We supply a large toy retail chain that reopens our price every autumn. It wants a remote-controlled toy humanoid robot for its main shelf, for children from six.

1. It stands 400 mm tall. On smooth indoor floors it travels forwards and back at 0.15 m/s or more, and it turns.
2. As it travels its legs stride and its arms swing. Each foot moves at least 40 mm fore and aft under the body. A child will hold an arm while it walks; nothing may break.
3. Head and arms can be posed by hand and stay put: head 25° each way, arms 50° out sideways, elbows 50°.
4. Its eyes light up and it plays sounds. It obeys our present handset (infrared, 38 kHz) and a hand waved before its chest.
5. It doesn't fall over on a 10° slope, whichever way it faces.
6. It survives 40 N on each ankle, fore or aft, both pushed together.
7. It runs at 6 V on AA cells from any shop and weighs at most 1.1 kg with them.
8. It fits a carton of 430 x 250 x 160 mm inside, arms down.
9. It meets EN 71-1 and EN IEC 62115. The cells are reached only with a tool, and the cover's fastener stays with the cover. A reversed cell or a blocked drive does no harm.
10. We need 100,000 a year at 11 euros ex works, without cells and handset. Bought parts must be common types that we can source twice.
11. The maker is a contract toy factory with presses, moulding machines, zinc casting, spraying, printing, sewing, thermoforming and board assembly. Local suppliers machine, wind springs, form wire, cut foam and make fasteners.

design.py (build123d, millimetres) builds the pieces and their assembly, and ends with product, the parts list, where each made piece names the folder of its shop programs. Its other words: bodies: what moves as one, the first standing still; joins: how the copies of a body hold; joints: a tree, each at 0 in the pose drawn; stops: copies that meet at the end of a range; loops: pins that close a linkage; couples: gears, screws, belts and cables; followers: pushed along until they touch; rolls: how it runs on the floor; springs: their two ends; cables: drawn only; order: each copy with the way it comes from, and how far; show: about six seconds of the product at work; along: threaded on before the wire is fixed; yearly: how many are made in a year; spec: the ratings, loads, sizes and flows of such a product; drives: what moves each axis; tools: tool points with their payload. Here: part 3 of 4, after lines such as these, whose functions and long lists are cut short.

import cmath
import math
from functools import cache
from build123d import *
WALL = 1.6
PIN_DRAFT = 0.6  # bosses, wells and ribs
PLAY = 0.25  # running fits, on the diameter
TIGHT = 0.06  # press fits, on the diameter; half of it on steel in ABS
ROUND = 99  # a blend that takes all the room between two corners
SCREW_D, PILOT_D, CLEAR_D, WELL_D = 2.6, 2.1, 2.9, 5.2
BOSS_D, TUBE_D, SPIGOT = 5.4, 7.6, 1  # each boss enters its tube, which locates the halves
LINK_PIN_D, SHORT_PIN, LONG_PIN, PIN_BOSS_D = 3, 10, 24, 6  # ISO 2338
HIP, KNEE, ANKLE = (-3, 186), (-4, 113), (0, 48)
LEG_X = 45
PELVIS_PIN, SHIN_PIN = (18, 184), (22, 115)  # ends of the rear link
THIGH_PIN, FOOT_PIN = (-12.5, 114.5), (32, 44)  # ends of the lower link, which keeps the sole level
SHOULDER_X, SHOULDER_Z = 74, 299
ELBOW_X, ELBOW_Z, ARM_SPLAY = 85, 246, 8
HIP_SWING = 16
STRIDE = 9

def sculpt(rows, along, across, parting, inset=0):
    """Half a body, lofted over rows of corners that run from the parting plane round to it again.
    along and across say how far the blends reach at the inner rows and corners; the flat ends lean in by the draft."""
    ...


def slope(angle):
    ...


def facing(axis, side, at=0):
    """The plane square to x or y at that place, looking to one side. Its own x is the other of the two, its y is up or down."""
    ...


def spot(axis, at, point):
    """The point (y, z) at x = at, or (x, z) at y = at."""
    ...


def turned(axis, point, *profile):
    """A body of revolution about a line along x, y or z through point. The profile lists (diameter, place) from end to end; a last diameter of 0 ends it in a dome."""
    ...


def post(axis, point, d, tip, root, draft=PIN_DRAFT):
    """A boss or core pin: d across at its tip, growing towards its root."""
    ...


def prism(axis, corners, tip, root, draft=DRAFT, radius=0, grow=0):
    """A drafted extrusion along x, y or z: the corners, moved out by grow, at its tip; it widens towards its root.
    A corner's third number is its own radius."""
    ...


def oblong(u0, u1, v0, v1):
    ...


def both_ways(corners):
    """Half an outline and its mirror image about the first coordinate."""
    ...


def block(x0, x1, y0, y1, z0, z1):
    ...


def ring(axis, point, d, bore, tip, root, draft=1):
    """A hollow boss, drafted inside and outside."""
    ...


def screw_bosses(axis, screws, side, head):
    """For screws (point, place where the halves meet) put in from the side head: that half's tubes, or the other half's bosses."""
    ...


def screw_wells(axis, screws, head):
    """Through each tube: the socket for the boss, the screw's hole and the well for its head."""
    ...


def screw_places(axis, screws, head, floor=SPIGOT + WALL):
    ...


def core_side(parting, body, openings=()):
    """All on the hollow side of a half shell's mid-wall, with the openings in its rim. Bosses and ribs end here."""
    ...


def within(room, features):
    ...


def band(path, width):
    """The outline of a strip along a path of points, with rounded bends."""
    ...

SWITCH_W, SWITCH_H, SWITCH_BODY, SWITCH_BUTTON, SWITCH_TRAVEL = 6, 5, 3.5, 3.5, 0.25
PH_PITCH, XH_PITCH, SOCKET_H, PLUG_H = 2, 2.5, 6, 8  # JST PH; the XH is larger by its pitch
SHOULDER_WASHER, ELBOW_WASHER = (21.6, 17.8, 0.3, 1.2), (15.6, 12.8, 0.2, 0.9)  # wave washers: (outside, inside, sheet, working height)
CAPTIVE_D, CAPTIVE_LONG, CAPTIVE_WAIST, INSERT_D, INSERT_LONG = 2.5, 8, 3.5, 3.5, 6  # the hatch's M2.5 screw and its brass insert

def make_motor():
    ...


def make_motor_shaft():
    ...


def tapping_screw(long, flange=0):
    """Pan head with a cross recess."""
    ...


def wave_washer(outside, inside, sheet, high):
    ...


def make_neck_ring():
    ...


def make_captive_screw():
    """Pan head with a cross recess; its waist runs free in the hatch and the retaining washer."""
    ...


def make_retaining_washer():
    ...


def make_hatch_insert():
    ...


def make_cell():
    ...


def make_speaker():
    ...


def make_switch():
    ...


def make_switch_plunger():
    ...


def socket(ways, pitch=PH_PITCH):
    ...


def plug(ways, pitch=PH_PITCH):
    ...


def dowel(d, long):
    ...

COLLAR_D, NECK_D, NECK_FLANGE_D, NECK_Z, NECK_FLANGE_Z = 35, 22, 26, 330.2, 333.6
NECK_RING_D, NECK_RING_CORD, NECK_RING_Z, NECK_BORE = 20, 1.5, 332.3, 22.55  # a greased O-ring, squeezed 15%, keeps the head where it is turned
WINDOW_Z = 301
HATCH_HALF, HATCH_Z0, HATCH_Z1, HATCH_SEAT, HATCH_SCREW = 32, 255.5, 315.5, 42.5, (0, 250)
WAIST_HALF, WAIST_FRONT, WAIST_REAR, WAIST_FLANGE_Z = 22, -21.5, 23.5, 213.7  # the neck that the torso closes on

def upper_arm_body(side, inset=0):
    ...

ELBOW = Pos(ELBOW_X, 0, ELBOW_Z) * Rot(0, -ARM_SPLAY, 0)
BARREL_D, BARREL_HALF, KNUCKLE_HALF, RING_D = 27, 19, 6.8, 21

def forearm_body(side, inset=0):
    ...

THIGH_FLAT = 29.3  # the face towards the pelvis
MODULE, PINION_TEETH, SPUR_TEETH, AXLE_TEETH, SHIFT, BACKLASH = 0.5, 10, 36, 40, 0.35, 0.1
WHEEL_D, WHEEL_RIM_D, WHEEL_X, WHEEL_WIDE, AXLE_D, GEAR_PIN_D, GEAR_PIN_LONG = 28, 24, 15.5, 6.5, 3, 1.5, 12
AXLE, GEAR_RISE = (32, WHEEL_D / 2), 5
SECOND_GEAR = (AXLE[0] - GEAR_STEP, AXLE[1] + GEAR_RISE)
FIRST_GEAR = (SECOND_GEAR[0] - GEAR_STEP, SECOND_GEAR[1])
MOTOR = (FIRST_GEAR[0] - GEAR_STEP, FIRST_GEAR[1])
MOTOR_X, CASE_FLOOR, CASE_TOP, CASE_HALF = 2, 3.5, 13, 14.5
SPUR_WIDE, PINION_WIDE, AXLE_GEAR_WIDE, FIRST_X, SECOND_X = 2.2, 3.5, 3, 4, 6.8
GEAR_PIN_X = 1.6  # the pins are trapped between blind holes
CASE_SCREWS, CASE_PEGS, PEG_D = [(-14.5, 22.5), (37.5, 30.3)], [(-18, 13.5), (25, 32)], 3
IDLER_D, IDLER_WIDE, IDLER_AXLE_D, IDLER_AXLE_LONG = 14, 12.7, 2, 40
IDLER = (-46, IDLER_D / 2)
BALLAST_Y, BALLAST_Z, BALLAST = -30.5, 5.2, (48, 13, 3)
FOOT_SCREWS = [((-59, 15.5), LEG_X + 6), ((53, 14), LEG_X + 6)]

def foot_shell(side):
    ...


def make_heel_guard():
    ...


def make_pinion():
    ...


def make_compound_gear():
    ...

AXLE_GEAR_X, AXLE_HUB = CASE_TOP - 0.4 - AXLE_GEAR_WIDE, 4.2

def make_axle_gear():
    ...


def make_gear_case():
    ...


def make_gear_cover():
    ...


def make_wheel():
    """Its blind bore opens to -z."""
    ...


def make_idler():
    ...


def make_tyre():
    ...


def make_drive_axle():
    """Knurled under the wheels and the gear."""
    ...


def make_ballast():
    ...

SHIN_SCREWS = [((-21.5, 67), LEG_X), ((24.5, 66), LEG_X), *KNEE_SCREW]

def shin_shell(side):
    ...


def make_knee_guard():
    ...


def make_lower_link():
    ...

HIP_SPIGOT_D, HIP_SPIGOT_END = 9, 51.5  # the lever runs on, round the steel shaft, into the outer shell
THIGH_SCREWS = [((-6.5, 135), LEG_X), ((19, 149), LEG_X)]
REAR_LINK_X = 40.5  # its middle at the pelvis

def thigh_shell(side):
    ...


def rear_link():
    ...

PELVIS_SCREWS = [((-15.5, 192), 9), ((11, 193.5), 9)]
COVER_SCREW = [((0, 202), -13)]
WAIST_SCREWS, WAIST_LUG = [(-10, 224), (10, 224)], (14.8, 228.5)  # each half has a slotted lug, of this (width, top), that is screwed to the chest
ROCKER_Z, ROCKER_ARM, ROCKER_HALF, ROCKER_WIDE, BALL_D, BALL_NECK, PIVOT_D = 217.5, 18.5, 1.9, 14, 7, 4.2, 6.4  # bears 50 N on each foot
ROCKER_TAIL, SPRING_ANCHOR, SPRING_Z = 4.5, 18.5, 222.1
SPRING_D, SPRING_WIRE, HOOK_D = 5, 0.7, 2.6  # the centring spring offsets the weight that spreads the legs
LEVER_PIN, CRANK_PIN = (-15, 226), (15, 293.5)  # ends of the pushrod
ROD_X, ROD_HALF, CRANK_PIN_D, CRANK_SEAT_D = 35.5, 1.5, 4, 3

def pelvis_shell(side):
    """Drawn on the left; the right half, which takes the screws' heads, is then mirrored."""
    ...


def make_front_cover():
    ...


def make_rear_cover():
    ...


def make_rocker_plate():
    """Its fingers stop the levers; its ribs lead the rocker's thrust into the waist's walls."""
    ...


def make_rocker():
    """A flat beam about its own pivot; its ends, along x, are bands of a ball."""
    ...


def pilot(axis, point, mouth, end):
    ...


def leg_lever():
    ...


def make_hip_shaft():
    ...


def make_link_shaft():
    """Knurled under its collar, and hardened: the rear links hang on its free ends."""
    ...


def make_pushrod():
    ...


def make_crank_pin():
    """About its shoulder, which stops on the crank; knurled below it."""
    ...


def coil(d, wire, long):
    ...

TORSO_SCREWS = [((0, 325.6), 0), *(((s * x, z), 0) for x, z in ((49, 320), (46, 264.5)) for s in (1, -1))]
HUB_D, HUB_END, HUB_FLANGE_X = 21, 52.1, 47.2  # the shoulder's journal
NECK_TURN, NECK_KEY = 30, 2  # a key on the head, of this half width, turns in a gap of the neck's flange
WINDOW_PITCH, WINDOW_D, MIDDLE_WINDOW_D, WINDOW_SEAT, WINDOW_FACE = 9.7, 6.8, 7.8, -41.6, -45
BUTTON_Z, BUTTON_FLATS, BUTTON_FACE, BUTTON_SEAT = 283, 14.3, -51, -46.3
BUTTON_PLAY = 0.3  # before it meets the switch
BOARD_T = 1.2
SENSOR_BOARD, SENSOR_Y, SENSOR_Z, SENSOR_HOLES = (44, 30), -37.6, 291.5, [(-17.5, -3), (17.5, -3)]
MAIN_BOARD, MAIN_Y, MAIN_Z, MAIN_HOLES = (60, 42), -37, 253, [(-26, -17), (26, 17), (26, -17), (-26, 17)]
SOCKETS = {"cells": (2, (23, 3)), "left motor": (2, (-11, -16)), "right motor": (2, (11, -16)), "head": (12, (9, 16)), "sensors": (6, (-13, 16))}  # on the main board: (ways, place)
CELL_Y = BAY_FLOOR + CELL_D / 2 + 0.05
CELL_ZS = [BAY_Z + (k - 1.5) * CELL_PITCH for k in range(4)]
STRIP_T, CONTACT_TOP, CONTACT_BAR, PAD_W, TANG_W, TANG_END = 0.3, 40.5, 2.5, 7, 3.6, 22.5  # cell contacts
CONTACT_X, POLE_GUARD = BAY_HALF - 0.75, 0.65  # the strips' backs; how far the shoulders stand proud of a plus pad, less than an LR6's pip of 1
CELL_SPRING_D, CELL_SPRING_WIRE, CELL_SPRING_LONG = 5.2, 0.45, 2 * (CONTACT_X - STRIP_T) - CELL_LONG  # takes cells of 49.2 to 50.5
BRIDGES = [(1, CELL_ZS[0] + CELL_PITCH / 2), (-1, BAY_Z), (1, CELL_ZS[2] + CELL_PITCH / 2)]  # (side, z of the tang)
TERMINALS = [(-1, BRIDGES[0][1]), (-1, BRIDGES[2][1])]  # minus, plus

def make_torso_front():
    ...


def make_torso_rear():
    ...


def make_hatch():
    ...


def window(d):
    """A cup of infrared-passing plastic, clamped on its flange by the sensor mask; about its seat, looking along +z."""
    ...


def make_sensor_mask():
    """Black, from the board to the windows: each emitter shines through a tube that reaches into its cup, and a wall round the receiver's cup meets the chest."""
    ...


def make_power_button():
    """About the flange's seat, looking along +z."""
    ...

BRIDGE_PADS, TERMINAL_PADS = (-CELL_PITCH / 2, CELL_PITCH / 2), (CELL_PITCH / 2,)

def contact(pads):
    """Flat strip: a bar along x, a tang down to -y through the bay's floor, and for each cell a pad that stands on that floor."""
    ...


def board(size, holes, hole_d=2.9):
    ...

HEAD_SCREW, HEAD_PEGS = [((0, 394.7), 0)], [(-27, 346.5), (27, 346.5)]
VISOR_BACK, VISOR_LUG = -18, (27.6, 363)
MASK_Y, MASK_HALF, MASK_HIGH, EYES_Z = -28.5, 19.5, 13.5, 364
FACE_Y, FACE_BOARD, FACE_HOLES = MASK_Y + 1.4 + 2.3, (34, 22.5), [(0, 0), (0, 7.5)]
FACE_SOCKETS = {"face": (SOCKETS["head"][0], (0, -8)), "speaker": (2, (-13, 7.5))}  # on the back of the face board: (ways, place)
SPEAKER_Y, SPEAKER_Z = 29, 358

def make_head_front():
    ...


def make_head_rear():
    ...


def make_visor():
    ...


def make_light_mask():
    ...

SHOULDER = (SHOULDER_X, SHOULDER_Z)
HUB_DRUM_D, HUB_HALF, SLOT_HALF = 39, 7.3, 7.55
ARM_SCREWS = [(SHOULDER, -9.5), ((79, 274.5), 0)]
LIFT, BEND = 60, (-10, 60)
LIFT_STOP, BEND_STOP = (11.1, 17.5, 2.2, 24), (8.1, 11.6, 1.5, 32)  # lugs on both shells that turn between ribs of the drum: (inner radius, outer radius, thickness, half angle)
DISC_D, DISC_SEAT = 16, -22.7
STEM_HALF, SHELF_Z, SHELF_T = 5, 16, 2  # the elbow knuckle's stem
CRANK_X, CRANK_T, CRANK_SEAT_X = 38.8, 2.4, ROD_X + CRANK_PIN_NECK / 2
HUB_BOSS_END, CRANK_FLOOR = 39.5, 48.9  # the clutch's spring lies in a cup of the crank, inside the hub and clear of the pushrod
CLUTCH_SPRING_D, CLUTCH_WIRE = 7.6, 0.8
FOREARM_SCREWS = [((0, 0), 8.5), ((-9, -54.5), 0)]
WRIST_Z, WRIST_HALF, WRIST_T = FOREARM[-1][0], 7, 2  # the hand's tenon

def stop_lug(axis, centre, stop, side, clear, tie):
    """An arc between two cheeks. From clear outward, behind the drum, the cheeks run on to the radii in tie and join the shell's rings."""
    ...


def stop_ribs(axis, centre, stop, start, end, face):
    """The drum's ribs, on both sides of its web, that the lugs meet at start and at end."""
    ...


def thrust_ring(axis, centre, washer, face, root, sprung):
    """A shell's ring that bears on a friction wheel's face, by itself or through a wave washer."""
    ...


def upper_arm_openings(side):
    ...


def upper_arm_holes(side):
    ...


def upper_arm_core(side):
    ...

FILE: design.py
@cache
def upper_arm_shell(side):
    shelf = prism("y", oblong(-22, 22, SHELF_Z, SHELF_Z + SHELF_T), 0, side * 25, PIN_DRAFT) - prism("y", oblong(-KNUCKLE_HALF - 0.1, KNUCKLE_HALF + 0.1, 10, 25), side * (STEM_HALF + 0.15), -side, PIN_DRAFT)
    with BuildPart() as shell:
        add(upper_arm_body(side))
        add(turned("y", SHOULDER, (23, side * 17), (20.5, side * 22.8), (18.5, side * (24 if side < 0 else 23.5))))
        add([upper_arm_body(side, WALL), *upper_arm_openings(side)], mode=Mode.SUBTRACT)
        add(within(upper_arm_core(side), [
            *screw_bosses("y", ARM_SCREWS, side, 1),
            thrust_ring("y", SHOULDER, SHOULDER_WASHER, side * (HUB_HALF - 0.3), side * 30, side > 0),
            ELBOW * shelf,
            *stop_lug("y", SHOULDER, LIFT_STOP, side, SLOT_HALF + 0.6, (SHOULDER_WASHER[0] / 2 - 1, LIFT_STOP[1]))]))
        add(upper_arm_holes(side), mode=Mode.SUBTRACT)
    return shell.part


def make_shoulder_disc():
    with BuildPart() as disc:
        add(turned("z", (0, 0), (DISC_D - 0.6, 0), (DISC_D, 0.3), (DISC_D, 1.2), (0, 1.9)))
    return disc.part


def friction_wheel(axis, centre, d, half, meet, washer, stop, start, end):
    """A drum with a web and a hub for the screw's tube; on each side the stop ribs, and a thrust ring with a spigot that centres the wave washer."""
    face, (outside, inside, _, high) = half - 0.3, washer
    tube = TUBE_D + PLAY + 2 * (abs(meet) + face) * slope(PIN_DRAFT)
    with BuildPart() as wheel:
        add(turned(axis, centre, (d - 0.3, -half), (d, 0), (d - 0.3, half)))
        for s in (1, -1):
            add(post(axis, centre, d - 3.2, s * WALL / 2, s * 12), mode=Mode.SUBTRACT)
            add(turned(axis, centre, (outside - 0.15, 0), (outside - 0.3, s * face), (inside - 0.25, s * face), (inside - 0.3, s * (face + high - 0.3)), (inside - 0.8, s * (face + high + 0.1))))
            floor = WALL / 2 if inside > tube + 7 else face - 2  # a wide ring stands apart from the hub
            add(post(axis, centre, inside - 2.6, s * floor, s * 12), mode=Mode.SUBTRACT)
            if floor < face - 2:
                add(post(axis, centre, tube + 2.1, s * (face - 2), 0, 1))
        add(stop_ribs(axis, centre, stop, start, end, face - 0.2))
        add(turned(axis, centre, (tube + 0.5, 2 - face), (tube + 0.1, 2.4 - face), (tube - 0.05, 0), (tube + 0.1, face - 2.4), (tube + 0.5, face - 2)), mode=Mode.SUBTRACT)
    return wheel.part


def detent(x, grow=0):
    """Two V ridges that pass the crank's torque to the hub, and give way when the arm is forced."""
    return [prism("y", [(x - 0.5, SHOULDER_Z - 2 - grow), (x + 1.2 + grow, SHOULDER_Z), (x - 0.5, SHOULDER_Z + 2 + grow)], s * 8, s * (10.3 + grow * 9), 0) for s in (1, -1)]


def hub_bore():
    centre, face = (0, SHOULDER_Z), CRANK_X + CRANK_T
    return post("x", centre, HUB_D - 3.6, HUB_END - WALL, face - 1)


def make_shoulder_hub():
    centre, face = (0, SHOULDER_Z), CRANK_X + CRANK_T
    with BuildPart() as hub:
        add(friction_wheel("y", SHOULDER, HUB_DRUM_D, HUB_HALF, ARM_SCREWS[0][1], SHOULDER_WASHER, LIFT_STOP, 0, LIFT))
        for s in (1, -1):
            add(prism("y", oblong(HUB_END - 1, SHOULDER_X - 15.5, SHOULDER_Z - 7.4, SHOULDER_Z + 7.4), s * (HUB_HALF - 0.1), 0, 1) - post("y", SHOULDER, HUB_DRUM_D - 1.5, -12, 12, 0))
            add(prism("y", oblong(HUB_END + 0.3, SHOULDER_X - 14, SHOULDER_Z - 5.6, SHOULDER_Z + 5.6), s * WALL / 2, s * 9, 1), mode=Mode.SUBTRACT)
        add(turned("x", centre, (HUB_D, face), (HUB_D, HUB_FLANGE_X), (HUB_D + 4, HUB_FLANGE_X + 0.1), (HUB_D + 4, HUB_FLANGE_X + 1.5), (HUB_D, HUB_FLANGE_X + 1.6), (HUB_D, HUB_END - 0.2), (0.2, HUB_END)))
        add([hub_bore(), *detent(face, 0.02)], mode=Mode.SUBTRACT)
        add(post("x", centre, BOSS_D, HUB_BOSS_END, HUB_END - WALL))
        add(pilot("x", centre, HUB_BOSS_END, HUB_END - WALL - 1), mode=Mode.SUBTRACT)
    return hub.part


def crank_hollow(grow=0):
    wide, narrow, step = HUB_D - 6.8 + grow, CLUTCH_SPRING_D + 1 + grow, CRANK_X + CRANK_T + 1.3 + grow / 2
    return turned("x", (0, SHOULDER_Z), (wide + 0.2, CRANK_X - grow), (wide, step), (narrow + 0.3, step), (narrow, CRANK_FLOOR + grow / 2))


@cache
def shoulder_crank():
    centre, face = (0, SHOULDER_Z), CRANK_X + CRANK_T
    spigot, cup, end = HUB_D - 3.65, CLUTCH_SPRING_D + 3.8, HUB_END - WALL - 0.2
    with BuildPart() as crank:
        add([post("x", centre, HUB_D, CRANK_X, face, 0), prism("x", band([centre, CRANK_PIN], 7), CRANK_X, face, 0), *detent(face)])
        add(post("x", CRANK_PIN, 7, CRANK_SEAT_X, face))
        add(turned("x", centre, (spigot, face), (spigot - 0.06, face + 2.4), (spigot - 0.8, face + 2.8), (cup + 0.3, face + 2.8), (cup, end)))
        add([crank_hollow(), turned("x", centre, (BOSS_D + 0.55, CRANK_FLOOR), (BOSS_D + 0.55, end - 0.3), (BOSS_D + 1.2, end)),
             turned("x", CRANK_PIN, (CRANK_SEAT_D + 0.3, CRANK_SEAT_X), (CRANK_SEAT_D - TIGHT, CRANK_SEAT_X + 0.3), (CRANK_SEAT_D - TIGHT, face))], mode=Mode.SUBTRACT)
    return crank.part


def make_elbow_knuckle():
    head = both_ways([(STEM_HALF, 11), (STEM_HALF, SHELF_Z + SHELF_T + 0.25), (STEM_HALF + 3, SHELF_Z + SHELF_T + 0.25), (STEM_HALF + 3, SHELF_Z + SHELF_T + 2.2)])
    with BuildPart() as knuckle:
        add(friction_wheel("x", (0, 0), BARREL_D, KNUCKLE_HALF, FOREARM_SCREWS[0][1], ELBOW_WASHER, BEND_STOP, -BEND[1], -BEND[0]))
        for s in (1, -1):
            add(prism("x", head, s * KNUCKLE_HALF, 0, PIN_DRAFT) - post("x", (0, 0), BARREL_D - 1.5, -12, 12, 0))
            add(prism("x", oblong(1.6 - STEM_HALF, STEM_HALF - 1.6, 13.8, SHELF_Z + SHELF_T + 0.5), s * WALL / 2, s * 9, PIN_DRAFT), mode=Mode.SUBTRACT)
            add(prism("x", oblong(-STEM_HALF - 3, STEM_HALF + 3, 13.6, SHELF_Z - 0.25), s * KNUCKLE_HALF, 0, PIN_DRAFT) - block(-9, 9, 1 - STEM_HALF, STEM_HALF - 1, 10, 20))
    return knuckle.part


def forearm_openings(side):
    return [post("x", (0, 0), BARREL_D + 0.6, side * (KNUCKLE_HALF + 0.2), -side, 1), prism("x", oblong(-WRIST_HALF - 0.1, WRIST_HALF + 0.1, WRIST_Z - 2, WRIST_Z + 3), side * (WRIST_T + 0.05), -side, 1)]


def elbow_stop(side):
    """The lug, and the ring and ribs that lead its load into the forearm."""
    tip = KNUCKLE_HALF + 0.5
    return [*stop_lug("x", (0, 0), BEND_STOP, side, tip + 0.1, (ELBOW_WASHER[0] / 2 - 0.7, BARREL_D / 2 - 0.7)), ring("x", (0, 0), BARREL_D, BARREL_D - 2.8, side * (tip - 0.15), side * 25),
            *(prism("x", oblong(s * 6.5, s * 7.9, -10.8, -42), side * tip, side * 25, PIN_DRAFT) for s in (1, -1))]


@cache
def forearm_core(side):
    return core_side(facing("x", side), forearm_body(side, WALL / 2), forearm_openings(side))


@cache
def forearm_shell(side):
    with BuildPart() as shell:
        add(forearm_body(side))
        add([forearm_body(side, WALL), *forearm_openings(side)], mode=Mode.SUBTRACT)
        add(within(forearm_core(side), [
            *screw_bosses("x", FOREARM_SCREWS, side, -1),
            thrust_ring("x", (0, 0), ELBOW_WASHER, side * (KNUCKLE_HALF - 0.3), side * 25, side < 0),
            *elbow_stop(side)]))
        if side < 0:
            add(screw_wells("x", FOREARM_SCREWS, side), mode=Mode.SUBTRACT)
    return shell.part


# Hand: rows of (z, depth from the parting, half width)
HAND_BACK = [(WRIST_Z - 0.3, 8.5, 12.8), (-73, 9.3, 13.3), (-82.5, 7.5, 13)]
PALM = [(WRIST_Z - 0.3, 9.5, 12.8), (-70.5, 9.5, 13.1), (-74, 4.5, 13.2), (-79, 2.8, 13.1)]
FINGER, FINGER_PITCH, FINGER_T = [(4.4, -81), (3.8, -87.5), (-0.5, -93.5), (-6, -95), (-19.5, -97)], 6.1, 4.4
THUMB, THUMB_Y, THUMB_T, THUMB_W = [(-7.5, -70), (-13.5, -79.5), (-6.5, -90)], -9, 5.6, 6.5
PALM_SCREW = [((0, -69.5), -0.5)]


def hand_loft(side, inset=0):
    rows = [[(side * u, v, z) for u, v in ((0, -half), (deep, 0.4 - half), (deep, half - 0.4), (0, half))] for z, deep, half in (HAND_BACK if side > 0 else PALM)]
    return sculpt(rows, [ROUND] * (len(rows) - 2) if side > 0 else [1.5, 1.5], [1.5, 1.5], facing("x", side), inset)


def tenon(side):
    return prism("x", both_ways([(WRIST_HALF, WRIST_Z - 1.2), (WRIST_HALF, WRIST_Z + 1.8), (WRIST_HALF + 2.5, WRIST_Z + 1.8), (WRIST_HALF + 2.5, WRIST_Z + 3.8)]), side * WRIST_T, 0, 0)


def finger(y):
    """Lofted through ovals that lie square to its middle line."""
    path = Edge.make_spline([(x, y, z) for x, z in FINGER])
    sizes = [(k / 8, 1) for k in range(8)] + [(0.96, 0.9), (1, 0.5)]
    return Solid.make_loft([Wire([Edge.make_ellipse(size * (FINGER_PITCH + 0.7) / 2, size * FINGER_T / 2, Plane(path @ at, (0, 1, 0), path % at))]) for at, size in sizes])


def make_hand():
    with BuildPart() as hand:
        add([hand_loft(1), tenon(1)])
        add(prism("x", oblong(-HAND_BACK[-1][2] + 0.35, HAND_BACK[-1][2] - 0.35, HAND_BACK[-1][0] - 0.1, HAND_BACK[-1][0] + 1.3), 0, FINGER[0][0], 1))
        add([finger((k - 1.5) * FINGER_PITCH) for k in range(4)])
        add(hand_loft(1, WALL), mode=Mode.SUBTRACT)
        add(within(core_side(facing("x", 1), hand_loft(1, WALL / 2)), screw_bosses("x", PALM_SCREW, 1, -1)))
    return hand.part


def thumb_pockets():
    (x0, z0), (x1, z1), (x2, z2) = THUMB
    runs = [[(x0 + (x1 - x0) * a, z0 + (z1 - z0) * a) for a in (0.42, 0.82)], [(x1 + (x2 - x1) * a, z1 + (z2 - z1) * a) for a in (0.06, 0.25)], [(x1 + (x2 - x1) * a, z1 + (z2 - z1) * a) for a in (0.38, 0.8)]]
    return [prism("y", band(run, THUMB_T - 3), THUMB_Y + THUMB_W / 2 - 1.6, THUMB_Y - THUMB_W / 2 - 0.5, 1) for run in runs]


def thumb_side():
    return prism("x", oblong(-40, THUMB_Y + THUMB_W / 2, -120, THUMB[0][1] + 5), -20, 0, 1)


@cache
def palm():
    with BuildPart() as part:
        add([hand_loft(-1), tenon(-1)])
        add(prism("y", band(THUMB, THUMB_T), THUMB_Y - THUMB_W / 2, THUMB_Y + THUMB_W, 1) & thumb_side())
        add([hand_loft(-1, WALL), *thumb_pockets()], mode=Mode.SUBTRACT)
        add(within(core_side(facing("x", -1), hand_loft(-1, WALL / 2)), screw_bosses("x", PALM_SCREW, -1, -1)))
        add(screw_wells("x", PALM_SCREW, -1), mode=Mode.SUBTRACT)
    return part.part


# ---------------------------------------------------------------- pieces that share a function
def mirrored(part):
    with BuildPart() as twin:
        add(part)
        mirror(about=Plane.YZ, mode=Mode.REPLACE)
    return twin.part


def make_left_foot_outer():
    return foot_shell(1)


def make_right_foot_outer():
    return mirrored(foot_shell(1))


def make_left_foot_inner():
    return foot_shell(-1)


def make_right_foot_inner():
    return mirrored(foot_shell(-1))


def make_left_shin_outer():
    return shin_shell(1)


def make_right_shin_outer():
    return mirrored(shin_shell(1))


def make_left_shin_inner():
    return shin_shell(-1)


def make_right_shin_inner():
    return mirrored(shin_shell(-1))


def make_left_thigh_outer():
    return thigh_shell(1)


def make_right_thigh_outer():
    return mirrored(thigh_shell(1))


def make_left_thigh_inner():
    return thigh_shell(-1)


def make_right_thigh_inner():
    return mirrored(thigh_shell(-1))


def make_left_upper_arm_rear():
    return upper_arm_shell(1)


def make_right_upper_arm_rear():
    return mirrored(upper_arm_shell(1))


def make_left_upper_arm_front():
    return upper_arm_shell(-1)


def make_right_upper_arm_front():
    return mirrored(upper_arm_shell(-1))


def make_left_forearm_outer():
    return forearm_shell(1)


def make_right_forearm_outer():
    return mirrored(forearm_shell(1))


def make_left_forearm_inner():
    return forearm_shell(-1)


def make_right_forearm_inner():
    return mirrored(forearm_shell(-1))


def make_left_rear_link():
    return rear_link()


def make_right_rear_link():
    return mirrored(rear_link())


def make_left_leg_lever():
    return leg_lever()


def make_right_leg_lever():
    return mirrored(leg_lever())


def make_left_crank():
    return shoulder_crank()


def make_right_crank():
    return mirrored(shoulder_crank())


def make_left_palm():
    return palm()


def make_right_palm():
    return mirrored(palm())


def make_left_pelvis():
    return pelvis_shell(1)


def make_right_pelvis():
    return mirrored(pelvis_shell(-1))


def make_emitter_window():
    return window(WINDOW_D)


def make_receiver_window():
    return window(MIDDLE_WINDOW_D)


def make_bridge_contact():
    return contact(BRIDGE_PADS)


def make_terminal_contact():
    return contact(TERMINAL_PADS)


def make_cell_spring():
    return coil(CELL_SPRING_D, CELL_SPRING_WIRE, CELL_SPRING_LONG)


def make_main_board():
    return board(MAIN_BOARD, MAIN_HOLES)


def make_sensor_board():
    return board(SENSOR_BOARD, SENSOR_HOLES)


def make_face_board():
    return board(FACE_BOARD, FACE_HOLES)


def make_clutch_spring():
    return coil(CLUTCH_SPRING_D, CLUTCH_WIRE, CRANK_FLOOR - HUB_BOSS_END)


def make_centring_spring():
    return coil(SPRING_D, SPRING_WIRE, SPRING_LONG)


# ---------------------------------------------------------------- the pose
SIDES = {1: "left", -1: "right"}
HERE = Location()


def swung(centre, angle):
    """Turned about a line along x; a positive angle takes a hanging limb back."""
    return Pos(0, *centre) * Rot(angle, 0, 0) * Pos(0, -centre[0], -centre[1])


def four_bar(carrier, pivot, pin, other_carrier, other):
    """The places of a lever from pivot to pin, and of the link that ties its pin to a point of another body."""
    def now(place, point):
        return complex(*tuple((place * Pos(0, *point)).position)[1:])

    def lying(a, a_now):
        return Pos(0, a_now.real - a[0], a_now.imag - a[1]) * swung(a, math.degrees(cmath.phase((end - a_now) / (complex(*pin) - complex(*a)))))

    p, q, arm, tie = now(carrier, pivot), now(other_carrier, other), math.dist(pivot, pin), math.dist(other, pin)
    turn = math.acos((arm ** 2 + abs(q - p) ** 2 - tie ** 2) / (2 * arm * abs(q - p)))
    end = min((p + cmath.rect(arm, cmath.phase(q - p) + s * turn) for s in (1, -1)), key=lambda c: abs(c - now(carrier, pin)))
    return lying(pivot, p), lying(other, q)


def limbs(torso, stride):
    """Where one side's links lie when its thigh is swung back by stride."""
    at = {"thigh": torso * swung(HIP, stride)}
    at["shin"], at["rear link"] = four_bar(at["thigh"], KNEE, SHIN_PIN, torso, PELVIS_PIN)
    at["foot"], at["lower link"] = four_bar(at["shin"], ANKLE, FOOT_PIN, at["thigh"], THIGH_PIN)
    at["arm"], at["pushrod"] = four_bar(torso, (0, SHOULDER_Z), CRANK_PIN, at["thigh"], LEVER_PIN)
    return at


TORSO = Pos(0, 0, WHEEL_D / 2 - min((limbs(HERE, s * STRIDE)["foot"] * Pos(0, *AXLE)).position.Z for s in SIDES))
LIMBS = {s: limbs(TORSO, s * STRIDE) for s in SIDES}
ROCKER_TURN = -math.degrees(math.asin((ROCKER_Z - HIP[1]) * slope(STRIDE) / ROCKER_ARM))
ROCKER = TORSO * Pos(0, HIP[0], ROCKER_Z) * Rot(0, 0, ROCKER_TURN)
SPRING_POSTS = [(TORSO * Pos(0, SPRING_ANCHOR, SPRING_Z)).position, (ROCKER * Pos(0, ROCKER_TAIL - HIP[0], SPRING_Z - ROCKER_Z)).position]
SPRING_WAY = (SPRING_POSTS[1] - SPRING_POSTS[0]).normalized()
SPRING_ENDS = [middle + SPRING_WAY * (s * (HOOK_D + SPRING_WIRE) / 2) for middle, s in zip(SPRING_POSTS, (-1, 1))]  # the crowns of its loops, behind the posts
SPRING_LONG = round((SPRING_ENDS[1] - SPRING_ENDS[0]).length, 1)


def on(side, link, place=HERE):
    """A place on a link of the left side, or its counterpart on the right."""
    plane, flip = Plane(place), lambda v: Vector(side * v.X, v.Y, v.Z)
    return LIMBS[side].get(link, TORSO) * Plane(flip(plane.origin), flip(plane.x_dir) * side, flip(plane.z_dir)).location


def both(link, *places):
    return [on(side, link, place) for side in SIDES for place in places or [HERE]]


def along(axis, at, point, way=1, turn=0):
    """The place of a piece whose own z runs along x or y."""
    return Pos(spot(axis, at, point)) * facing(axis, way).location * Rot(0, 0, turn)


def in_feet(*places):
    """The drives lie the same way round in both feet."""
    return [on(side, "foot", Pos(LEG_X, 0, 0)) * place for side in SIDES for place in places or [HERE]]


def meshed(turn, centre, teeth, next_centre, next_teeth):
    """How far the next gear is turned to take this one's teeth."""
    line = math.degrees(math.atan2(next_centre[1] - centre[1], next_centre[0] - centre[0]))
    return line + 180 + 180 / next_teeth - (turn - line) * teeth / next_teeth


FIRST_TURN = meshed(0, MOTOR, PINION_TEETH, FIRST_GEAR, SPUR_TEETH)
SECOND_TURN = meshed(FIRST_TURN, FIRST_GEAR, PINION_TEETH, SECOND_GEAR, SPUR_TEETH)
AXLE_TURN = meshed(SECOND_TURN, SECOND_GEAR, PINION_TEETH, AXLE, AXLE_TEETH)
MAIN = TORSO * along("y", MAIN_Y, (0, MAIN_Z), 1, 180)
SENSOR = TORSO * along("y", SENSOR_Y + BOARD_T, (0, SENSOR_Z), -1)
FACE = TORSO * along("y", FACE_Y + BOARD_T, (0, EYES_Z), -1)
SWITCH = SENSOR * Pos(0, BUTTON_Z - SENSOR_Z, BOARD_T)
SPEAKER = TORSO * along("y", SPEAKER_Y, (0, SPEAKER_Z), 1, 180)
CELL_SEATS = [TORSO * along("x", (-1) ** k * (STRIP_T - CONTACT_X), (CELL_Y, z), (-1) ** k) for k, z in enumerate(CELL_ZS)]  # at their minus ends


def contact_place(side, z):
    return TORSO * Plane((side * CONTACT_X, CONTACT_TOP, z), (0, 0, side), (-side, 0, 0)).location


def socket_place(name):
    return MAIN * Pos(*SOCKETS[name][1], BOARD_T) if name in SOCKETS else FACE * Pos(*FACE_SOCKETS[name][1]) * Rot(0, 180, 0)


def make_screw():
    return tapping_screw(8)


def make_short_screw():
    return tapping_screw(6.5)


def make_flange_screw():
    return tapping_screw(6.5, 8)


if __name__ == "__main__":
    screw, short_screw, flange_screw = make_screw(), make_short_screw(), make_flange_screw()
    assembly = Compound(children=[
        TORSO * make_torso_front(),  # Torso front-1
        TORSO * make_torso_rear(),  # Torso rear-1
        *[TORSO * place * screw for place in screw_places("y", TORSO_SCREWS, 1)],  # Torso screw
        *[TORSO * along("y", WINDOW_SEAT, (s * WINDOW_PITCH, WINDOW_Z), -1) * make_emitter_window() for s in SIDES],  # Emitter window
        TORSO * along("y", WINDOW_SEAT, (0, WINDOW_Z), -1) * make_receiver_window(),  # Receiver window-1
        TORSO * make_sensor_mask(),  # Sensor mask-1
        TORSO * along("y", BUTTON_SEAT, (0, BUTTON_Z), -1) * make_power_button(),  # Power button-1
        SENSOR * make_sensor_board(),  # Sensor board-1
        SWITCH * make_switch(),  # Switch-1
        SWITCH * make_switch_plunger(),  # Switch plunger-1
        *[SENSOR * Pos(*hole) * Rot(180, 0, 0) * short_screw for hole in SENSOR_HOLES],  # Sensor board screw
        MAIN * make_main_board(),  # Main board-1
        *[MAIN * Pos(*hole, BOARD_T) * short_screw for hole in MAIN_HOLES],  # Main board screw
        socket_place("cells") * socket(2, XH_PITCH),  # Supply socket-1
        socket_place("cells") * plug(2, XH_PITCH),  # Supply plug-1
        *[socket_place(name) * socket(2) for name in ("left motor", "right motor", "speaker")],  # Small socket
        *[socket_place(name) * plug(2) for name in ("left motor", "right motor", "speaker")],  # Small plug
        *[socket_place(name) * socket(SOCKETS["head"][0]) for name in ("head", "face")],  # Face socket
        *[socket_place(name) * plug(SOCKETS["head"][0]) for name in ("head", "face")],  # Face plug
        socket_place("sensors") * socket(SOCKETS["sensors"][0]),  # Sensor socket-1
        socket_place("sensors") * plug(SOCKETS["sensors"][0]),  # Sensor plug-1
        *[contact_place(*bridge) * make_bridge_contact() for bridge in BRIDGES],  # Bridge contact
        contact_place(*TERMINALS[0]) * make_terminal_contact(),  # Terminal contact-1
        contact_place(*TERMINALS[1]) * Pos(0, 0, STRIP_T) * Rot(0, 180, 0) * make_terminal_contact(),  # Terminal contact-2
        *[place * make_cell_spring() for place in CELL_SEATS],  # Cell spring
        *[place * Pos(0, 0, CELL_SPRING_LONG) * make_cell() for place in CELL_SEATS],  # Cell
        TORSO * make_hatch(),  # Hatch-1
        TORSO * along("y", HATCH_SEAT + 2, HATCH_SCREW) * make_captive_screw(),  # Hatch screw-1
        TORSO * along("y", HATCH_SEAT, HATCH_SCREW) * make_retaining_washer(),  # Retaining washer-1
        TORSO * along("y", HATCH_SEAT, HATCH_SCREW) * make_hatch_insert(),  # Hatch insert-1
        *[TORSO * along("y", WAIST_FRONT + 1.96, point) * flange_screw for point in WAIST_SCREWS],  # Waist screw

        TORSO * make_head_front(),  # Head front-1
        TORSO * make_head_rear(),  # Head rear-1
        TORSO * screw_places("y", HEAD_SCREW, 1)[0] * screw,  # Head screw-1
        TORSO * make_visor(),  # Visor-1
        TORSO * make_light_mask(),  # Light mask-1
        *[TORSO * along("y", VISOR_BACK + 2.6, (s * VISOR_LUG[0], VISOR_LUG[1])) * screw for s in SIDES],  # Visor screw
        FACE * make_face_board(),  # Face board-1
        *[FACE * Pos(*hole) * Rot(180, 0, 0) * short_screw for hole in FACE_HOLES],  # Face board screw
        SPEAKER * make_speaker(),  # Speaker-1
        TORSO * Pos(0, 0, NECK_RING_Z) * make_neck_ring(),  # Neck ring-1

        TORSO * make_left_pelvis(),  # Left pelvis-1
        TORSO * make_right_pelvis(),  # Right pelvis-1
        *[TORSO * place * screw for place in screw_places("x", PELVIS_SCREWS, -1)],  # Pelvis screw
        TORSO * make_front_cover(),  # Front cover-1
        TORSO * make_rear_cover(),  # Rear cover-1
        TORSO * screw_places("y", COVER_SCREW, 1)[0] * screw,  # Cover screw-1
        TORSO * along("x", 0, HIP) * make_hip_shaft(),  # Hip shaft-1
        TORSO * along("x", 0, PELVIS_PIN) * make_link_shaft(),  # Link shaft-1
        TORSO * make_rocker_plate(),  # Rocker plate-1
        ROCKER * make_rocker(),  # Rocker-1
        TORSO * Pos(0, HIP[0], ROCKER_Z + ROCKER_HALF + 0.2) * flange_screw,  # Rocker screw-1
        Plane(SPRING_ENDS[0], SPRING_WAY.cross(Axis.Z.direction), SPRING_WAY).location * make_centring_spring(),  # Centring spring-1

        on(1, "thigh") * make_left_leg_lever(),  # Left leg lever-1
        on(-1, "thigh") * make_right_leg_lever(),  # Right leg lever-1
        *[place * screw for place in both("thigh", along("x", HIP_SPIGOT_END + WALL, HIP))],  # Hip screw
        on(1, "thigh") * make_left_thigh_outer(),  # Left thigh outer-1
        on(1, "thigh") * make_left_thigh_inner(),  # Left thigh inner-1
        on(-1, "thigh") * make_right_thigh_outer(),  # Right thigh outer-1
        on(-1, "thigh") * make_right_thigh_inner(),  # Right thigh inner-1
        *[place * screw for place in both("thigh", *screw_places("x", THIGH_SCREWS, -1))],  # Thigh screw
        *[place * dowel(LINK_PIN_D, SHORT_PIN) for place in both("thigh", along("x", LEG_X - SHORT_PIN / 2, THIGH_PIN))],  # Thigh pin
        on(1, "rear link") * make_left_rear_link(),  # Left rear link-1
        on(-1, "rear link") * make_right_rear_link(),  # Right rear link-1
        *[place * make_lower_link() for place in both("lower link", Pos(LEG_X, 0, 0))],  # Lower link
        on(1, "shin") * make_left_shin_outer(),  # Left shin outer-1
        on(1, "shin") * make_left_shin_inner(),  # Left shin inner-1
        on(-1, "shin") * make_right_shin_outer(),  # Right shin outer-1
        on(-1, "shin") * make_right_shin_inner(),  # Right shin inner-1
        *[place * screw for place in both("shin", *screw_places("x", SHIN_SCREWS, -1))],  # Shin screw
        *[place * dowel(LINK_PIN_D, LONG_PIN) for place in both("shin", along("x", LEG_X - LONG_PIN / 2, SHIN_PIN))],  # Shin pin
        *[place * make_knee_guard() for place in both("shin", Pos(LEG_X, 0, 0))],  # Knee guard

        on(1, "foot") * make_left_foot_outer(),  # Left foot outer-1
        on(1, "foot") * make_left_foot_inner(),  # Left foot inner-1
        on(-1, "foot") * make_right_foot_outer(),  # Right foot outer-1
        on(-1, "foot") * make_right_foot_inner(),  # Right foot inner-1
        *[place * screw for place in both("foot", *screw_places("x", FOOT_SCREWS, -1))],  # Foot screw
        *[place * dowel(LINK_PIN_D, SHORT_PIN) for place in in_feet(along("x", -SHORT_PIN / 2, FOOT_PIN))],  # Foot pin
        *[place * make_heel_guard() for place in in_feet()],  # Heel guard
        *[place * make_ballast() for place in in_feet(Pos(0, BALLAST_Y, BALLAST_Z))],  # Ballast
        *[place * dowel(IDLER_AXLE_D, IDLER_AXLE_LONG) for place in in_feet(along("x", -IDLER_AXLE_LONG / 2, IDLER))],  # Idler pin
        *[place * make_idler() for place in in_feet(*(along("x", s * (IDLER_WIDE / 2 + 0.1), IDLER) for s in SIDES))],  # Idler
        *[place * make_gear_case() for place in in_feet()],  # Gear case
        *[place * make_gear_cover() for place in in_feet()],  # Gear cover
        *[place * screw for place in in_feet(*(along("x", CASE_HALF, point) for point in CASE_SCREWS))],  # Case screw
        *[place * make_motor() for place in in_feet(along("x", MOTOR_X, MOTOR))],  # Motor
        *[place * make_motor_shaft() for place in in_feet(along("x", MOTOR_X, MOTOR))],  # Motor shaft
        *[place * make_pinion() for place in in_feet(along("x", FIRST_X - 0.2, MOTOR))],  # Pinion
        *[place * dowel(GEAR_PIN_D, GEAR_PIN_LONG) for place in in_feet(along("x", GEAR_PIN_X, FIRST_GEAR), along("x", GEAR_PIN_X, SECOND_GEAR))],  # Gear pin
        *[place * make_compound_gear() for place in in_feet(along("x", FIRST_X, FIRST_GEAR, 1, FIRST_TURN), along("x", SECOND_X, SECOND_GEAR, 1, SECOND_TURN))],  # Compound gear

        *[place * make_axle_gear() for place in in_feet(along("x", AXLE_GEAR_X, AXLE, 1, AXLE_TURN))],  # Axle gear
        *[place * make_drive_axle() for place in in_feet(along("x", 0, AXLE))],  # Drive axle
        *[place * make_wheel() for place in in_feet(*(along("x", s * (WHEEL_X + WHEEL_WIDE / 2), AXLE, s) for s in SIDES))],  # Wheel
        *[place * make_tyre() for place in in_feet(*(along("x", s * (WHEEL_X + WHEEL_WIDE / 2), AXLE) for s in SIDES))],  # Tyre

        *[place * make_pushrod() for place in both("pushrod", Pos(ROD_X, 0, 0))],  # Pushrod
        *[place * flange_screw for place in both("thigh", along("x", ROD_X + ROD_HALF + 0.15, LEVER_PIN))],  # Lever screw
        *[place * make_crank_pin() for place in both("arm", along("x", CRANK_SEAT_X, CRANK_PIN, -1))],  # Crank pin
        on(1, "arm") * make_left_crank(),  # Left crank-1
        on(-1, "arm") * make_right_crank(),  # Right crank-1
        *[on(s, "arm") * Rot(0, 0, 90 - 90 * s) * make_shoulder_hub() for s in SIDES],  # Shoulder hub
        *[place * make_clutch_spring() for place in both("arm", along("x", HUB_BOSS_END, (0, SHOULDER_Z)))],  # Clutch spring
        *[place * flange_screw for place in both("arm", along("x", HUB_BOSS_END, (0, SHOULDER_Z), -1))],  # Clutch screw
        *[place * wave_washer(*SHOULDER_WASHER) for place in both("arm", along("y", HUB_HALF - 0.3, SHOULDER))],  # Shoulder washer
        on(1, "arm") * make_left_upper_arm_front(),  # Left upper arm front-1
        on(1, "arm") * make_left_upper_arm_rear(),  # Left upper arm rear-1
        on(-1, "arm") * make_right_upper_arm_front(),  # Right upper arm front-1
        on(-1, "arm") * make_right_upper_arm_rear(),  # Right upper arm rear-1
        *[place * screw for place in both("arm", *screw_places("y", ARM_SCREWS, 1))],  # Arm screw
        *[place * make_shoulder_disc() for place in both("arm", along("y", DISC_SEAT, SHOULDER, -1))],  # Shoulder disc
        *[place * make_elbow_knuckle() for place in both("arm", ELBOW)],  # Elbow knuckle
        *[place * wave_washer(*ELBOW_WASHER) for place in both("arm", ELBOW * along("x", 0.3 - KNUCKLE_HALF, (0, 0), -1))],  # Elbow washer
        on(1, "arm", ELBOW) * make_left_forearm_outer(),  # Left forearm outer-1
        on(1, "arm", ELBOW) * make_left_forearm_inner(),  # Left forearm inner-1
        on(-1, "arm", ELBOW) * make_right_forearm_outer(),  # Right forearm outer-1
        on(-1, "arm", ELBOW) * make_right_forearm_inner(),  # Right forearm inner-1
        *[place * screw for place in both("arm", *(ELBOW * place for place in screw_places("x", FOREARM_SCREWS, -1)))],  # Forearm screw
        *[on(s, "arm", ELBOW) * Rot(0, 0, 90 - 90 * s) * make_hand() for s in SIDES],  # Hand
        on(1, "arm", ELBOW) * make_left_palm(),  # Left palm-1
        on(-1, "arm", ELBOW) * make_right_palm(),  # Right palm-1
        *[place * screw for place in both("arm", ELBOW * screw_places("x", PALM_SCREW, -1)[0])],  # Palm screw
    ])


# ---------------------------------------------------------------- the product
WHITE, GREY, BLACK, NATURAL = "#f1f1ee plastic", "#5c5a58 plastic", "#141414 plastic", "#e9e6d8 plastic"
X, Y, Z = Vector(1, 0, 0), Vector(0, 1, 0), Vector(0, 0, 1)


def made(material, finish, *names, **more):
    return {name: {"folder": name.lower().replace(" ", "_"), "material": material, "finish": finish, **more} for name in names}


def bought(what, *names, **more):
    return {name: {"bought": what, **more} for name in names}


def handed(*names):
    return [f"{side.title()} {name}" for name in names for side in SIDES.values()]


def copies(name, count):
    return [f"{name}-{k + 1}" for k in range(count)]


def own(side, name, count=1):
    """The copies of a piece that belong to one side; a name in small letters is a handed piece."""
    if name[0].islower():
        return [f"{SIDES[side].title()} {name}-1"]
    return copies(name, 2 * count)[count * (side < 0):][:count]


def one(side, name):
    return own(side, name)[0]


def xyz(vector):
    return [round(v, 4) for v in vector]


def point(side, link, *at, frame=HERE):
    return xyz(on(side, link, frame * Pos(*at)).position)


def way(side, link, vector, frame=HERE):
    return xyz(on(side, link, frame * Pos(vector)).position - on(side, link, frame).position)


def put(names, towards=None, travel=30, **more):
    step = {"put": [names] if isinstance(names, str) else names}
    return {**step, "from": xyz(towards), "travel": travel, **more} if towards else {**step, **more}


def group(name, *steps):
    return {"group": name, "steps": list(steps)}


def hinge(name, base, moves, at, axis=X, **more):
    return {"name": name, "type": "hinge", "on": base, "moves": moves, "at": at, "axis": xyz(axis), **more}


PIECES = {
    **made("ABS", WHITE, "Torso front", "Torso rear", "Hatch", "Power button", "Head front", "Head rear", "Front cover", "Rear cover", "Hand", "Elbow knuckle",
           "Gear case", "Gear cover", "Wheel", "Rocker plate",
           *handed("pelvis", "thigh outer", "thigh inner", "shin outer", "shin inner", "foot outer", "foot inner", "rear link", "upper arm front", "upper arm rear", "forearm outer", "forearm inner", "palm")),
    **made("ABS", GREY, "Knee guard", "Heel guard"),
    **made("ABS", BLACK, "Light mask", "Sensor mask"),
    **made("PA6-GF30", NATURAL, "Lower link"),
    **made("ABS", "#9a9a98 paint", "Shoulder disc"),
    **made("PC", "#08080c plastic", "Visor", "Emitter window", "Receiver window"),
    **made("acetal (POM)", NATURAL, "Pinion", "Compound gear", "Axle gear", "Idler", "Rocker", "Pushrod", *handed("leg lever", "crank")),
    **made("acetal (POM)", WHITE, "Shoulder hub"),
    **made("TPE", "black rubber", "Tyre"),
    **made("mild steel S235", "zinc steel", "Hip shaft", "Ballast"),
    **made("cold-heading steel C10C", "zinc steel", "Drive axle", "Crank pin"),
    **made("bolt steel 23MnB4", "zinc steel", "Link shaft"),
    **made("spring steel", "nickel", "Bridge contact", "Terminal contact", "Cell spring"),  # the plates lie flat on the bay's ends; the springs do the pressing
    **made("spring steel", "steel", "Centring spring", "Clutch spring"),
    **made("FR4", "green plastic", "Main board", "Sensor board", "Face board"),
    **bought("TAPPING 2.6x8", "Torso screw", "Head screw", "Visor screw", "Pelvis screw", "Cover screw", "Hip screw", "Thigh screw", "Shin screw", "Foot screw", "Case screw", "Arm screw", "Forearm screw", "Palm screw"),
    **bought("TAPPING 2.6x6.5", "Sensor board screw", "Main board screw", "Face board screw"),
    **bought("washer-head tapping screw 2.6 x 6.5, flange 8", "Rocker screw", "Lever screw", "Waist screw", "Clutch screw", material="steel", finish="zinc steel", grams=0.6,
             threads=[{"male": True, "d": SCREW_D, "pitch": -0.9, "from": [0, 0, 0], "to": [0, 0, -6.5]}]),
    **bought(f"ISO2338 {LINK_PIN_D}x{SHORT_PIN}", "Thigh pin", "Foot pin"), **bought(f"ISO2338 {LINK_PIN_D}x{LONG_PIN}", "Shin pin"),
    **bought(f"ISO2338 {IDLER_AXLE_D}x{IDLER_AXLE_LONG}", "Idler pin"), **bought(f"ISO2338 {GEAR_PIN_D}x{GEAR_PIN_LONG}", "Gear pin"),
    **bought("wave spring washer for bearing 608, 21.6 x 17.8 x 0.3, 30 N", "Shoulder washer", material="spring steel", finish="bright steel", grams=0.277, flexible=True),
    **bought(f"ORING {NECK_RING_D}x{NECK_RING_CORD}", "Neck ring"),
    **bought(f"captive pan-head screw M{CAPTIVE_D} x {CAPTIVE_LONG}, waisted shank, DIN 7964", "Hatch screw", material="steel", finish="zinc steel", grams=0.5,
             threads=[{"male": True, "d": CAPTIVE_D, "pitch": 0.45, "from": [0, 0, -CAPTIVE_WAIST], "to": [0, 0, -CAPTIVE_LONG]}]),
    **bought("retaining washer for captive screws M2.5, 5 x 2.1 x 0.5", "Retaining washer", material="PA6", finish=NATURAL, grams=0.01, flexible=True),
    **bought(f"INSERT M{CAPTIVE_D}x{INSERT_LONG}", "Hatch insert"),
    **bought("wave spring washer for bearing 625, 15.6 x 12.8 x 0.2, 20 N", "Elbow washer", material="spring steel", finish="bright steel", grams=0.098, flexible=True),
    **bought("CELL AA", "Cell", grams=23),
    **bought("small brushed DC motor 130, 6 V, 12500 rpm, knurled shaft", "Motor", material="steel", finish="zinc steel", grams=16.6),
    **bought("small brushed DC motor 130, 6 V, 12500 rpm, knurled shaft", "Motor shaft", material="steel", finish="steel", grams=0.27),
    **bought("toy loudspeaker with film cone, 28 mm, 8 ohm, 0.5 W", "Speaker", material="steel", finish="zinc steel", grams=5.5),
    **bought("tactile switch 6 x 6 x 5, surface mount, 1.6 N", "Switch", material="PA6", finish=BLACK, grams=0.25),
    **bought("tactile switch 6 x 6 x 5, surface mount, 1.6 N", "Switch plunger", material="PA6", finish=BLACK, grams=0.03),
    **{f"{name} {half}": {"bought": f"JST {series} {what}, {ways} ways, {amps} A", "material": "PA6", "finish": NATURAL, "grams": 0.1 * ways}
       for name, series, ways, amps in (("Supply", "XH", 2, 3), ("Small", "PH", 2, 2), ("Sensor", "PH", 6, 2), ("Face", "PH", 12, 2)) for half, what in (("socket", "board socket"), ("plug", "crimp plug"))}}
SOCKET, PLUG = ({"cells": f"Supply {half}-1", "sensors": f"Sensor {half}-1", **dict(zip(("left motor", "right motor", "speaker", "head", "face"), copies(f"Small {half}", 3) + copies(f"Face {half}", 2)))}
                for half in ("socket", "plug"))
CONTACTS, CELL_SPRINGS = ["Terminal contact-1", *copies("Bridge contact", 3), "Terminal contact-2"], copies("Cell spring", 4)  # in the order of the current

BODIES = {"torso": ["Torso front-1"], "rocker": ["Rocker-1"], "button": ["Power button-1"], "plunger": ["Switch plunger-1"],
          "head": ["Head front-1", "Head rear-1", "Head screw-1", "Visor-1", "Light mask-1", "Face board-1", "Speaker-1", *copies("Visor screw", 2), *copies("Face board screw", 2),
                   *(half[name] for name in FACE_SOCKETS for half in (SOCKET, PLUG))]}
JOINS = [["Speaker-1", "Head rear-1", "glue"], ["Switch-1", "Sensor board-1", "solder"],
         ["Head rear-1", "Head front-1", "snap"], ["Hatch insert-1", "Torso rear-1", "press"], ["Retaining washer-1", "Hatch-1", "press"], ["Link shaft-1", "Left pelvis-1", "press"],
         *([strip, "Torso rear-1", "snap"] for strip in CONTACTS), *([spring, strip, "solder"] for spring, strip in zip(CELL_SPRINGS, CONTACTS)),
         *(join for name in SOCKET for join in ([SOCKET[name], "Main board-1" if name in SOCKETS else "Face board-1", "solder"], [PLUG[name], SOCKET[name], "press"]))]  # the plugs hold by their contacts and a friction lock
JOINTS = [hinge("neck", "torso", "head", point(1, "torso", 0, 0, NECK_Z), Z, range=[-NECK_TURN, NECK_TURN], holds_by=["Neck ring-1", "Head rear-1"]),
          {"name": "power", "type": "slide", "on": "torso", "moves": "button", "at": point(1, "torso", 0, BUTTON_SEAT, BUTTON_Z), "axis": xyz(Y), "range": [0, BUTTON_PLAY + SWITCH_TRAVEL]},
          {"name": "switch", "type": "slide", "on": "torso", "moves": "plunger", "at": xyz((SWITCH * Pos(0, 0, SWITCH_H)).position), "axis": xyz(Y), "range": [0, SWITCH_TRAVEL]},
          hinge("rocker", "torso", "rocker", xyz(ROCKER.position), Z)]
STOPS, LOOPS, COUPLES, DRIVES, WHEELS = [], [], [], [], []
SPRINGS = [{"copy": "Centring spring-1", "from": ["torso", xyz(SPRING_ENDS[0])], "to": ["rocker", xyz(SPRING_ENDS[1])]},
           *({"copy": spring, "from": ["torso", xyz(place.position)], "to": ["torso", xyz((place * Pos(0, 0, CELL_SPRING_LONG)).position)]} for spring, place in zip(CELL_SPRINGS, CELL_SEATS))]
RATIO, EFFICIENCY = (SPUR_TEETH / PINION_TEETH) ** 2 * AXLE_TEETH / PINION_TEETH, 0.75
BALL_RISE = (ROCKER_Z - HIP[1]) * (1 / math.cos(math.radians(HIP_SWING)) - 1)
BALL_RUN = Vector(math.sqrt(ROCKER_ARM ** 2 - ((ROCKER_Z - HIP[1]) * slope(HIP_SWING)) ** 2) - ROCKER_ARM, 0, BALL_RISE).normalized()  # each ball runs up and inward in its fork
MOTOR_RATED, MOTOR_STALL = 0.0007, 0.0036 * 0.85  # N m; the bridge, the shunt and the fuse let 0.85 of its 1 A through at stall

for s, side in SIDES.items():
    gears, pins = own(s, "Compound gear", 2), own(s, "Gear pin", 2)
    BODIES.update({f"{side} {body}": [copy for name in names for copy in own(s, *([name] if isinstance(name, str) else name))] for body, names in {
        "thigh": ["thigh outer", "thigh inner", "leg lever", "Hip screw", "Lever screw", "Thigh pin", ("Thigh screw", 2)],
        "rear link": ["rear link"], "lower link": ["Lower link"], "pushrod": ["Pushrod"],
        "shin": ["shin outer", "shin inner", "Shin pin", "Knee guard", ("Shin screw", 3)],
        "foot": ["foot outer", "foot inner", "Foot pin", "Heel guard", "Ballast", "Idler pin", "Gear case", "Gear cover", "Motor", ("Foot screw", 2), ("Case screw", 2), ("Gear pin", 2)],
        "rotor": ["Motor shaft", "Pinion"], "wheels": ["Drive axle", "Axle gear", ("Wheel", 2), ("Tyre", 2)],
        "shoulder": ["Shoulder hub", "crank", "Crank pin", "Clutch screw", "Clutch spring"],  # the crank slips on its detent when the arm is forced
        "upper arm": ["upper arm front", "upper arm rear", "Shoulder disc", "Shoulder washer", "Elbow knuckle", ("Arm screw", 2)],
        "forearm": ["forearm outer", "forearm inner", "Elbow washer", "Hand", "palm", "Palm screw", ("Forearm screw", 2)]}.items()})
    BODIES.update({f"{side} first gear": gears[:1], f"{side} second gear": gears[1:], **{f"{side} idler {k}": [idler] for k, idler in enumerate(own(s, "Idler", 2), 1)}})
    JOINS += [[one(s, "Crank pin"), one(s, "crank"), "press"], [one(s, "Pinion"), one(s, "Motor shaft"), "press"], [one(s, "Axle gear"), one(s, "Drive axle"), "press"],
              [one(s, "Shoulder disc"), one(s, "upper arm front"), "glue"], *([pin, one(s, "Gear case"), "press"] for pin in pins),
              *([one(s, guard), one(s, f"{shell} {half}"), "snap"] for guard, shell in (("Knee guard", "shin"), ("Heel guard", "foot")) for half in ("outer", "inner")),
              *(join for wheel, tyre in zip(own(s, "Wheel", 2), own(s, "Tyre", 2)) for join in ([wheel, one(s, "Drive axle"), "press"], [tyre, wheel, "press"]))]  # the tyres are stretched on
    swing = [-HIP_SWING - s * STRIDE, HIP_SWING - s * STRIDE]
    JOINTS += [hinge(f"{side} hip", "torso", f"{side} thigh", point(s, "torso", THIGH_FLAT, *HIP), **({"range": swing, "holds_by": "load"} if s > 0 else {})),  # one foot's drive sets the stride through the floor while the other runs slower
               hinge(f"{side} knee", f"{side} thigh", f"{side} shin", point(s, "thigh", LEG_X, *KNEE)),
               hinge(f"{side} ankle", f"{side} shin", f"{side} foot", point(s, "shin", LEG_X, *ANKLE)),
               hinge(f"{side} rear link", "torso", f"{side} rear link", point(s, "torso", REAR_LINK_X, *PELVIS_PIN)),
               hinge(f"{side} lower link", f"{side} thigh", f"{side} lower link", point(s, "thigh", LEG_X, *THIGH_PIN)),
               hinge(f"{side} pushrod", f"{side} thigh", f"{side} pushrod", point(s, "thigh", ROD_X, *LEVER_PIN)),
               hinge(f"{side} shoulder", "torso", f"{side} shoulder", point(s, "torso", HUB_FLANGE_X, 0, SHOULDER_Z)),
               hinge(f"{side} lift", f"{side} shoulder", f"{side} upper arm", point(s, "arm", SHOULDER_X, 0, SHOULDER_Z), Vector(way(s, "arm", Y)) * -s, range=[0, LIFT], holds_by=[one(s, "Shoulder washer"), one(s, "Shoulder hub")]),
               hinge(f"{side} elbow", f"{side} upper arm", f"{side} forearm", point(s, "arm", ELBOW_X, 0, ELBOW_Z), Vector(way(s, "arm", X, ELBOW)) * -s, range=list(BEND), holds_by=[one(s, "Elbow washer"), one(s, "Elbow knuckle")]),
               *(hinge(f"{side} {body}", f"{side} foot", f"{side} {body}", point(s, "foot", LEG_X + s * x, *centre)) for body, x, centre in (
                   ("wheels", 0, AXLE), ("second gear", SECOND_X, SECOND_GEAR), ("first gear", FIRST_X, FIRST_GEAR), ("rotor", MOTOR_X, MOTOR), ("idler 1", IDLER_WIDE / 2, IDLER), ("idler 2", -IDLER_WIDE / 2, IDLER)))]
    LOOPS += [{"between": [f"{side} rear link", f"{side} shin"], "at": point(s, "shin", LEG_X, *SHIN_PIN), "axis": xyz(X)},
              {"between": [f"{side} lower link", f"{side} foot"], "at": point(s, "foot", LEG_X, *FOOT_PIN), "axis": xyz(X)},
              {"between": [f"{side} pushrod", f"{side} shoulder"], "at": point(s, "arm", ROD_X, *CRANK_PIN), "axis": xyz(X)},
              {"between": [f"{side} thigh", "rocker"], "type": "slot", "at": xyz((ROCKER * Pos(s * ROCKER_ARM, 0, 0)).position), "axis": xyz(X), "along": way(s, "thigh", BALL_RUN)}]
    STOPS += [*({"joint": f"{side} lift", "at": end, "between": [one(s, "upper arm front"), one(s, "Shoulder hub")]} for end in (0, LIFT)),
              *({"joint": f"{side} elbow", "at": end, "between": [one(s, "forearm outer"), one(s, "Elbow knuckle")]} for end in BEND),
              {"joint": "neck", "at": s * NECK_TURN, "between": ["Head rear-1", "Torso rear-1"]},
              {"joint": "left hip", "at": s * HIP_SWING - STRIDE, "between": ["Left leg lever-1", "Rocker plate-1"]}]
    COUPLES += [{"follows": f"{side} {follows}", "drive": f"{side} {drive}", "ratio": -teeth / PINION_TEETH, "between": pair} for follows, drive, teeth, pair in (
        ("second gear", "wheels", AXLE_TEETH, [gears[1], one(s, "Axle gear")]), ("first gear", "second gear", SPUR_TEETH, gears), ("rotor", "first gear", SPUR_TEETH, [one(s, "Pinion"), gears[0]]))]
    DRIVES += [{"joint": f"{side} wheels", "by": [one(s, "Motor"), one(s, "Motor shaft")], "rated": round(MOTOR_RATED * RATIO * EFFICIENCY, 3), "peak": round(MOTOR_STALL * RATIO * EFFICIENCY, 2), "speed": 900}]
    WHEELS += [[f"{side} wheels", *own(s, "Tyre", 2)], *([f"{side} idler {k}", idler] for k, idler in enumerate(own(s, "Idler", 2), 1))]
    SPRINGS += [{"copy": one(s, "Clutch spring"), "from": [f"{side} shoulder", point(s, "arm", HUB_BOSS_END, 0, SHOULDER_Z)], "to": [f"{side} shoulder", point(s, "arm", CRANK_FLOOR, 0, SHOULDER_Z)]}]


def via(side, link, at, heading, body=None):
    """A point of a cable, given as for the left side standing straight."""
    return [body or (f"{SIDES[side]} {link}" if link in LIMBS[side] else link), point(side, link, *at), way(side, link, Vector(heading).normalized())]


def plugged(name, pin, heading=Y):
    pitch, ways = XH_PITCH if name == "cells" else PH_PITCH, {**SOCKETS, **FACE_SOCKETS}[name][0]
    return ["torso" if name in SOCKETS else "head", xyz((socket_place(name) * Pos((pin - (ways + 1) / 2) * pitch, 0, PLUG_H * pitch / PH_PITCH)).position), xyz(heading)]


def lead(pole, *through, d=1.2):
    return {"d": d, "finish": {1: "#c0281e plastic", -1: BLACK, 0: "#9a9a98 plastic"}[pole], "through": list(through)}
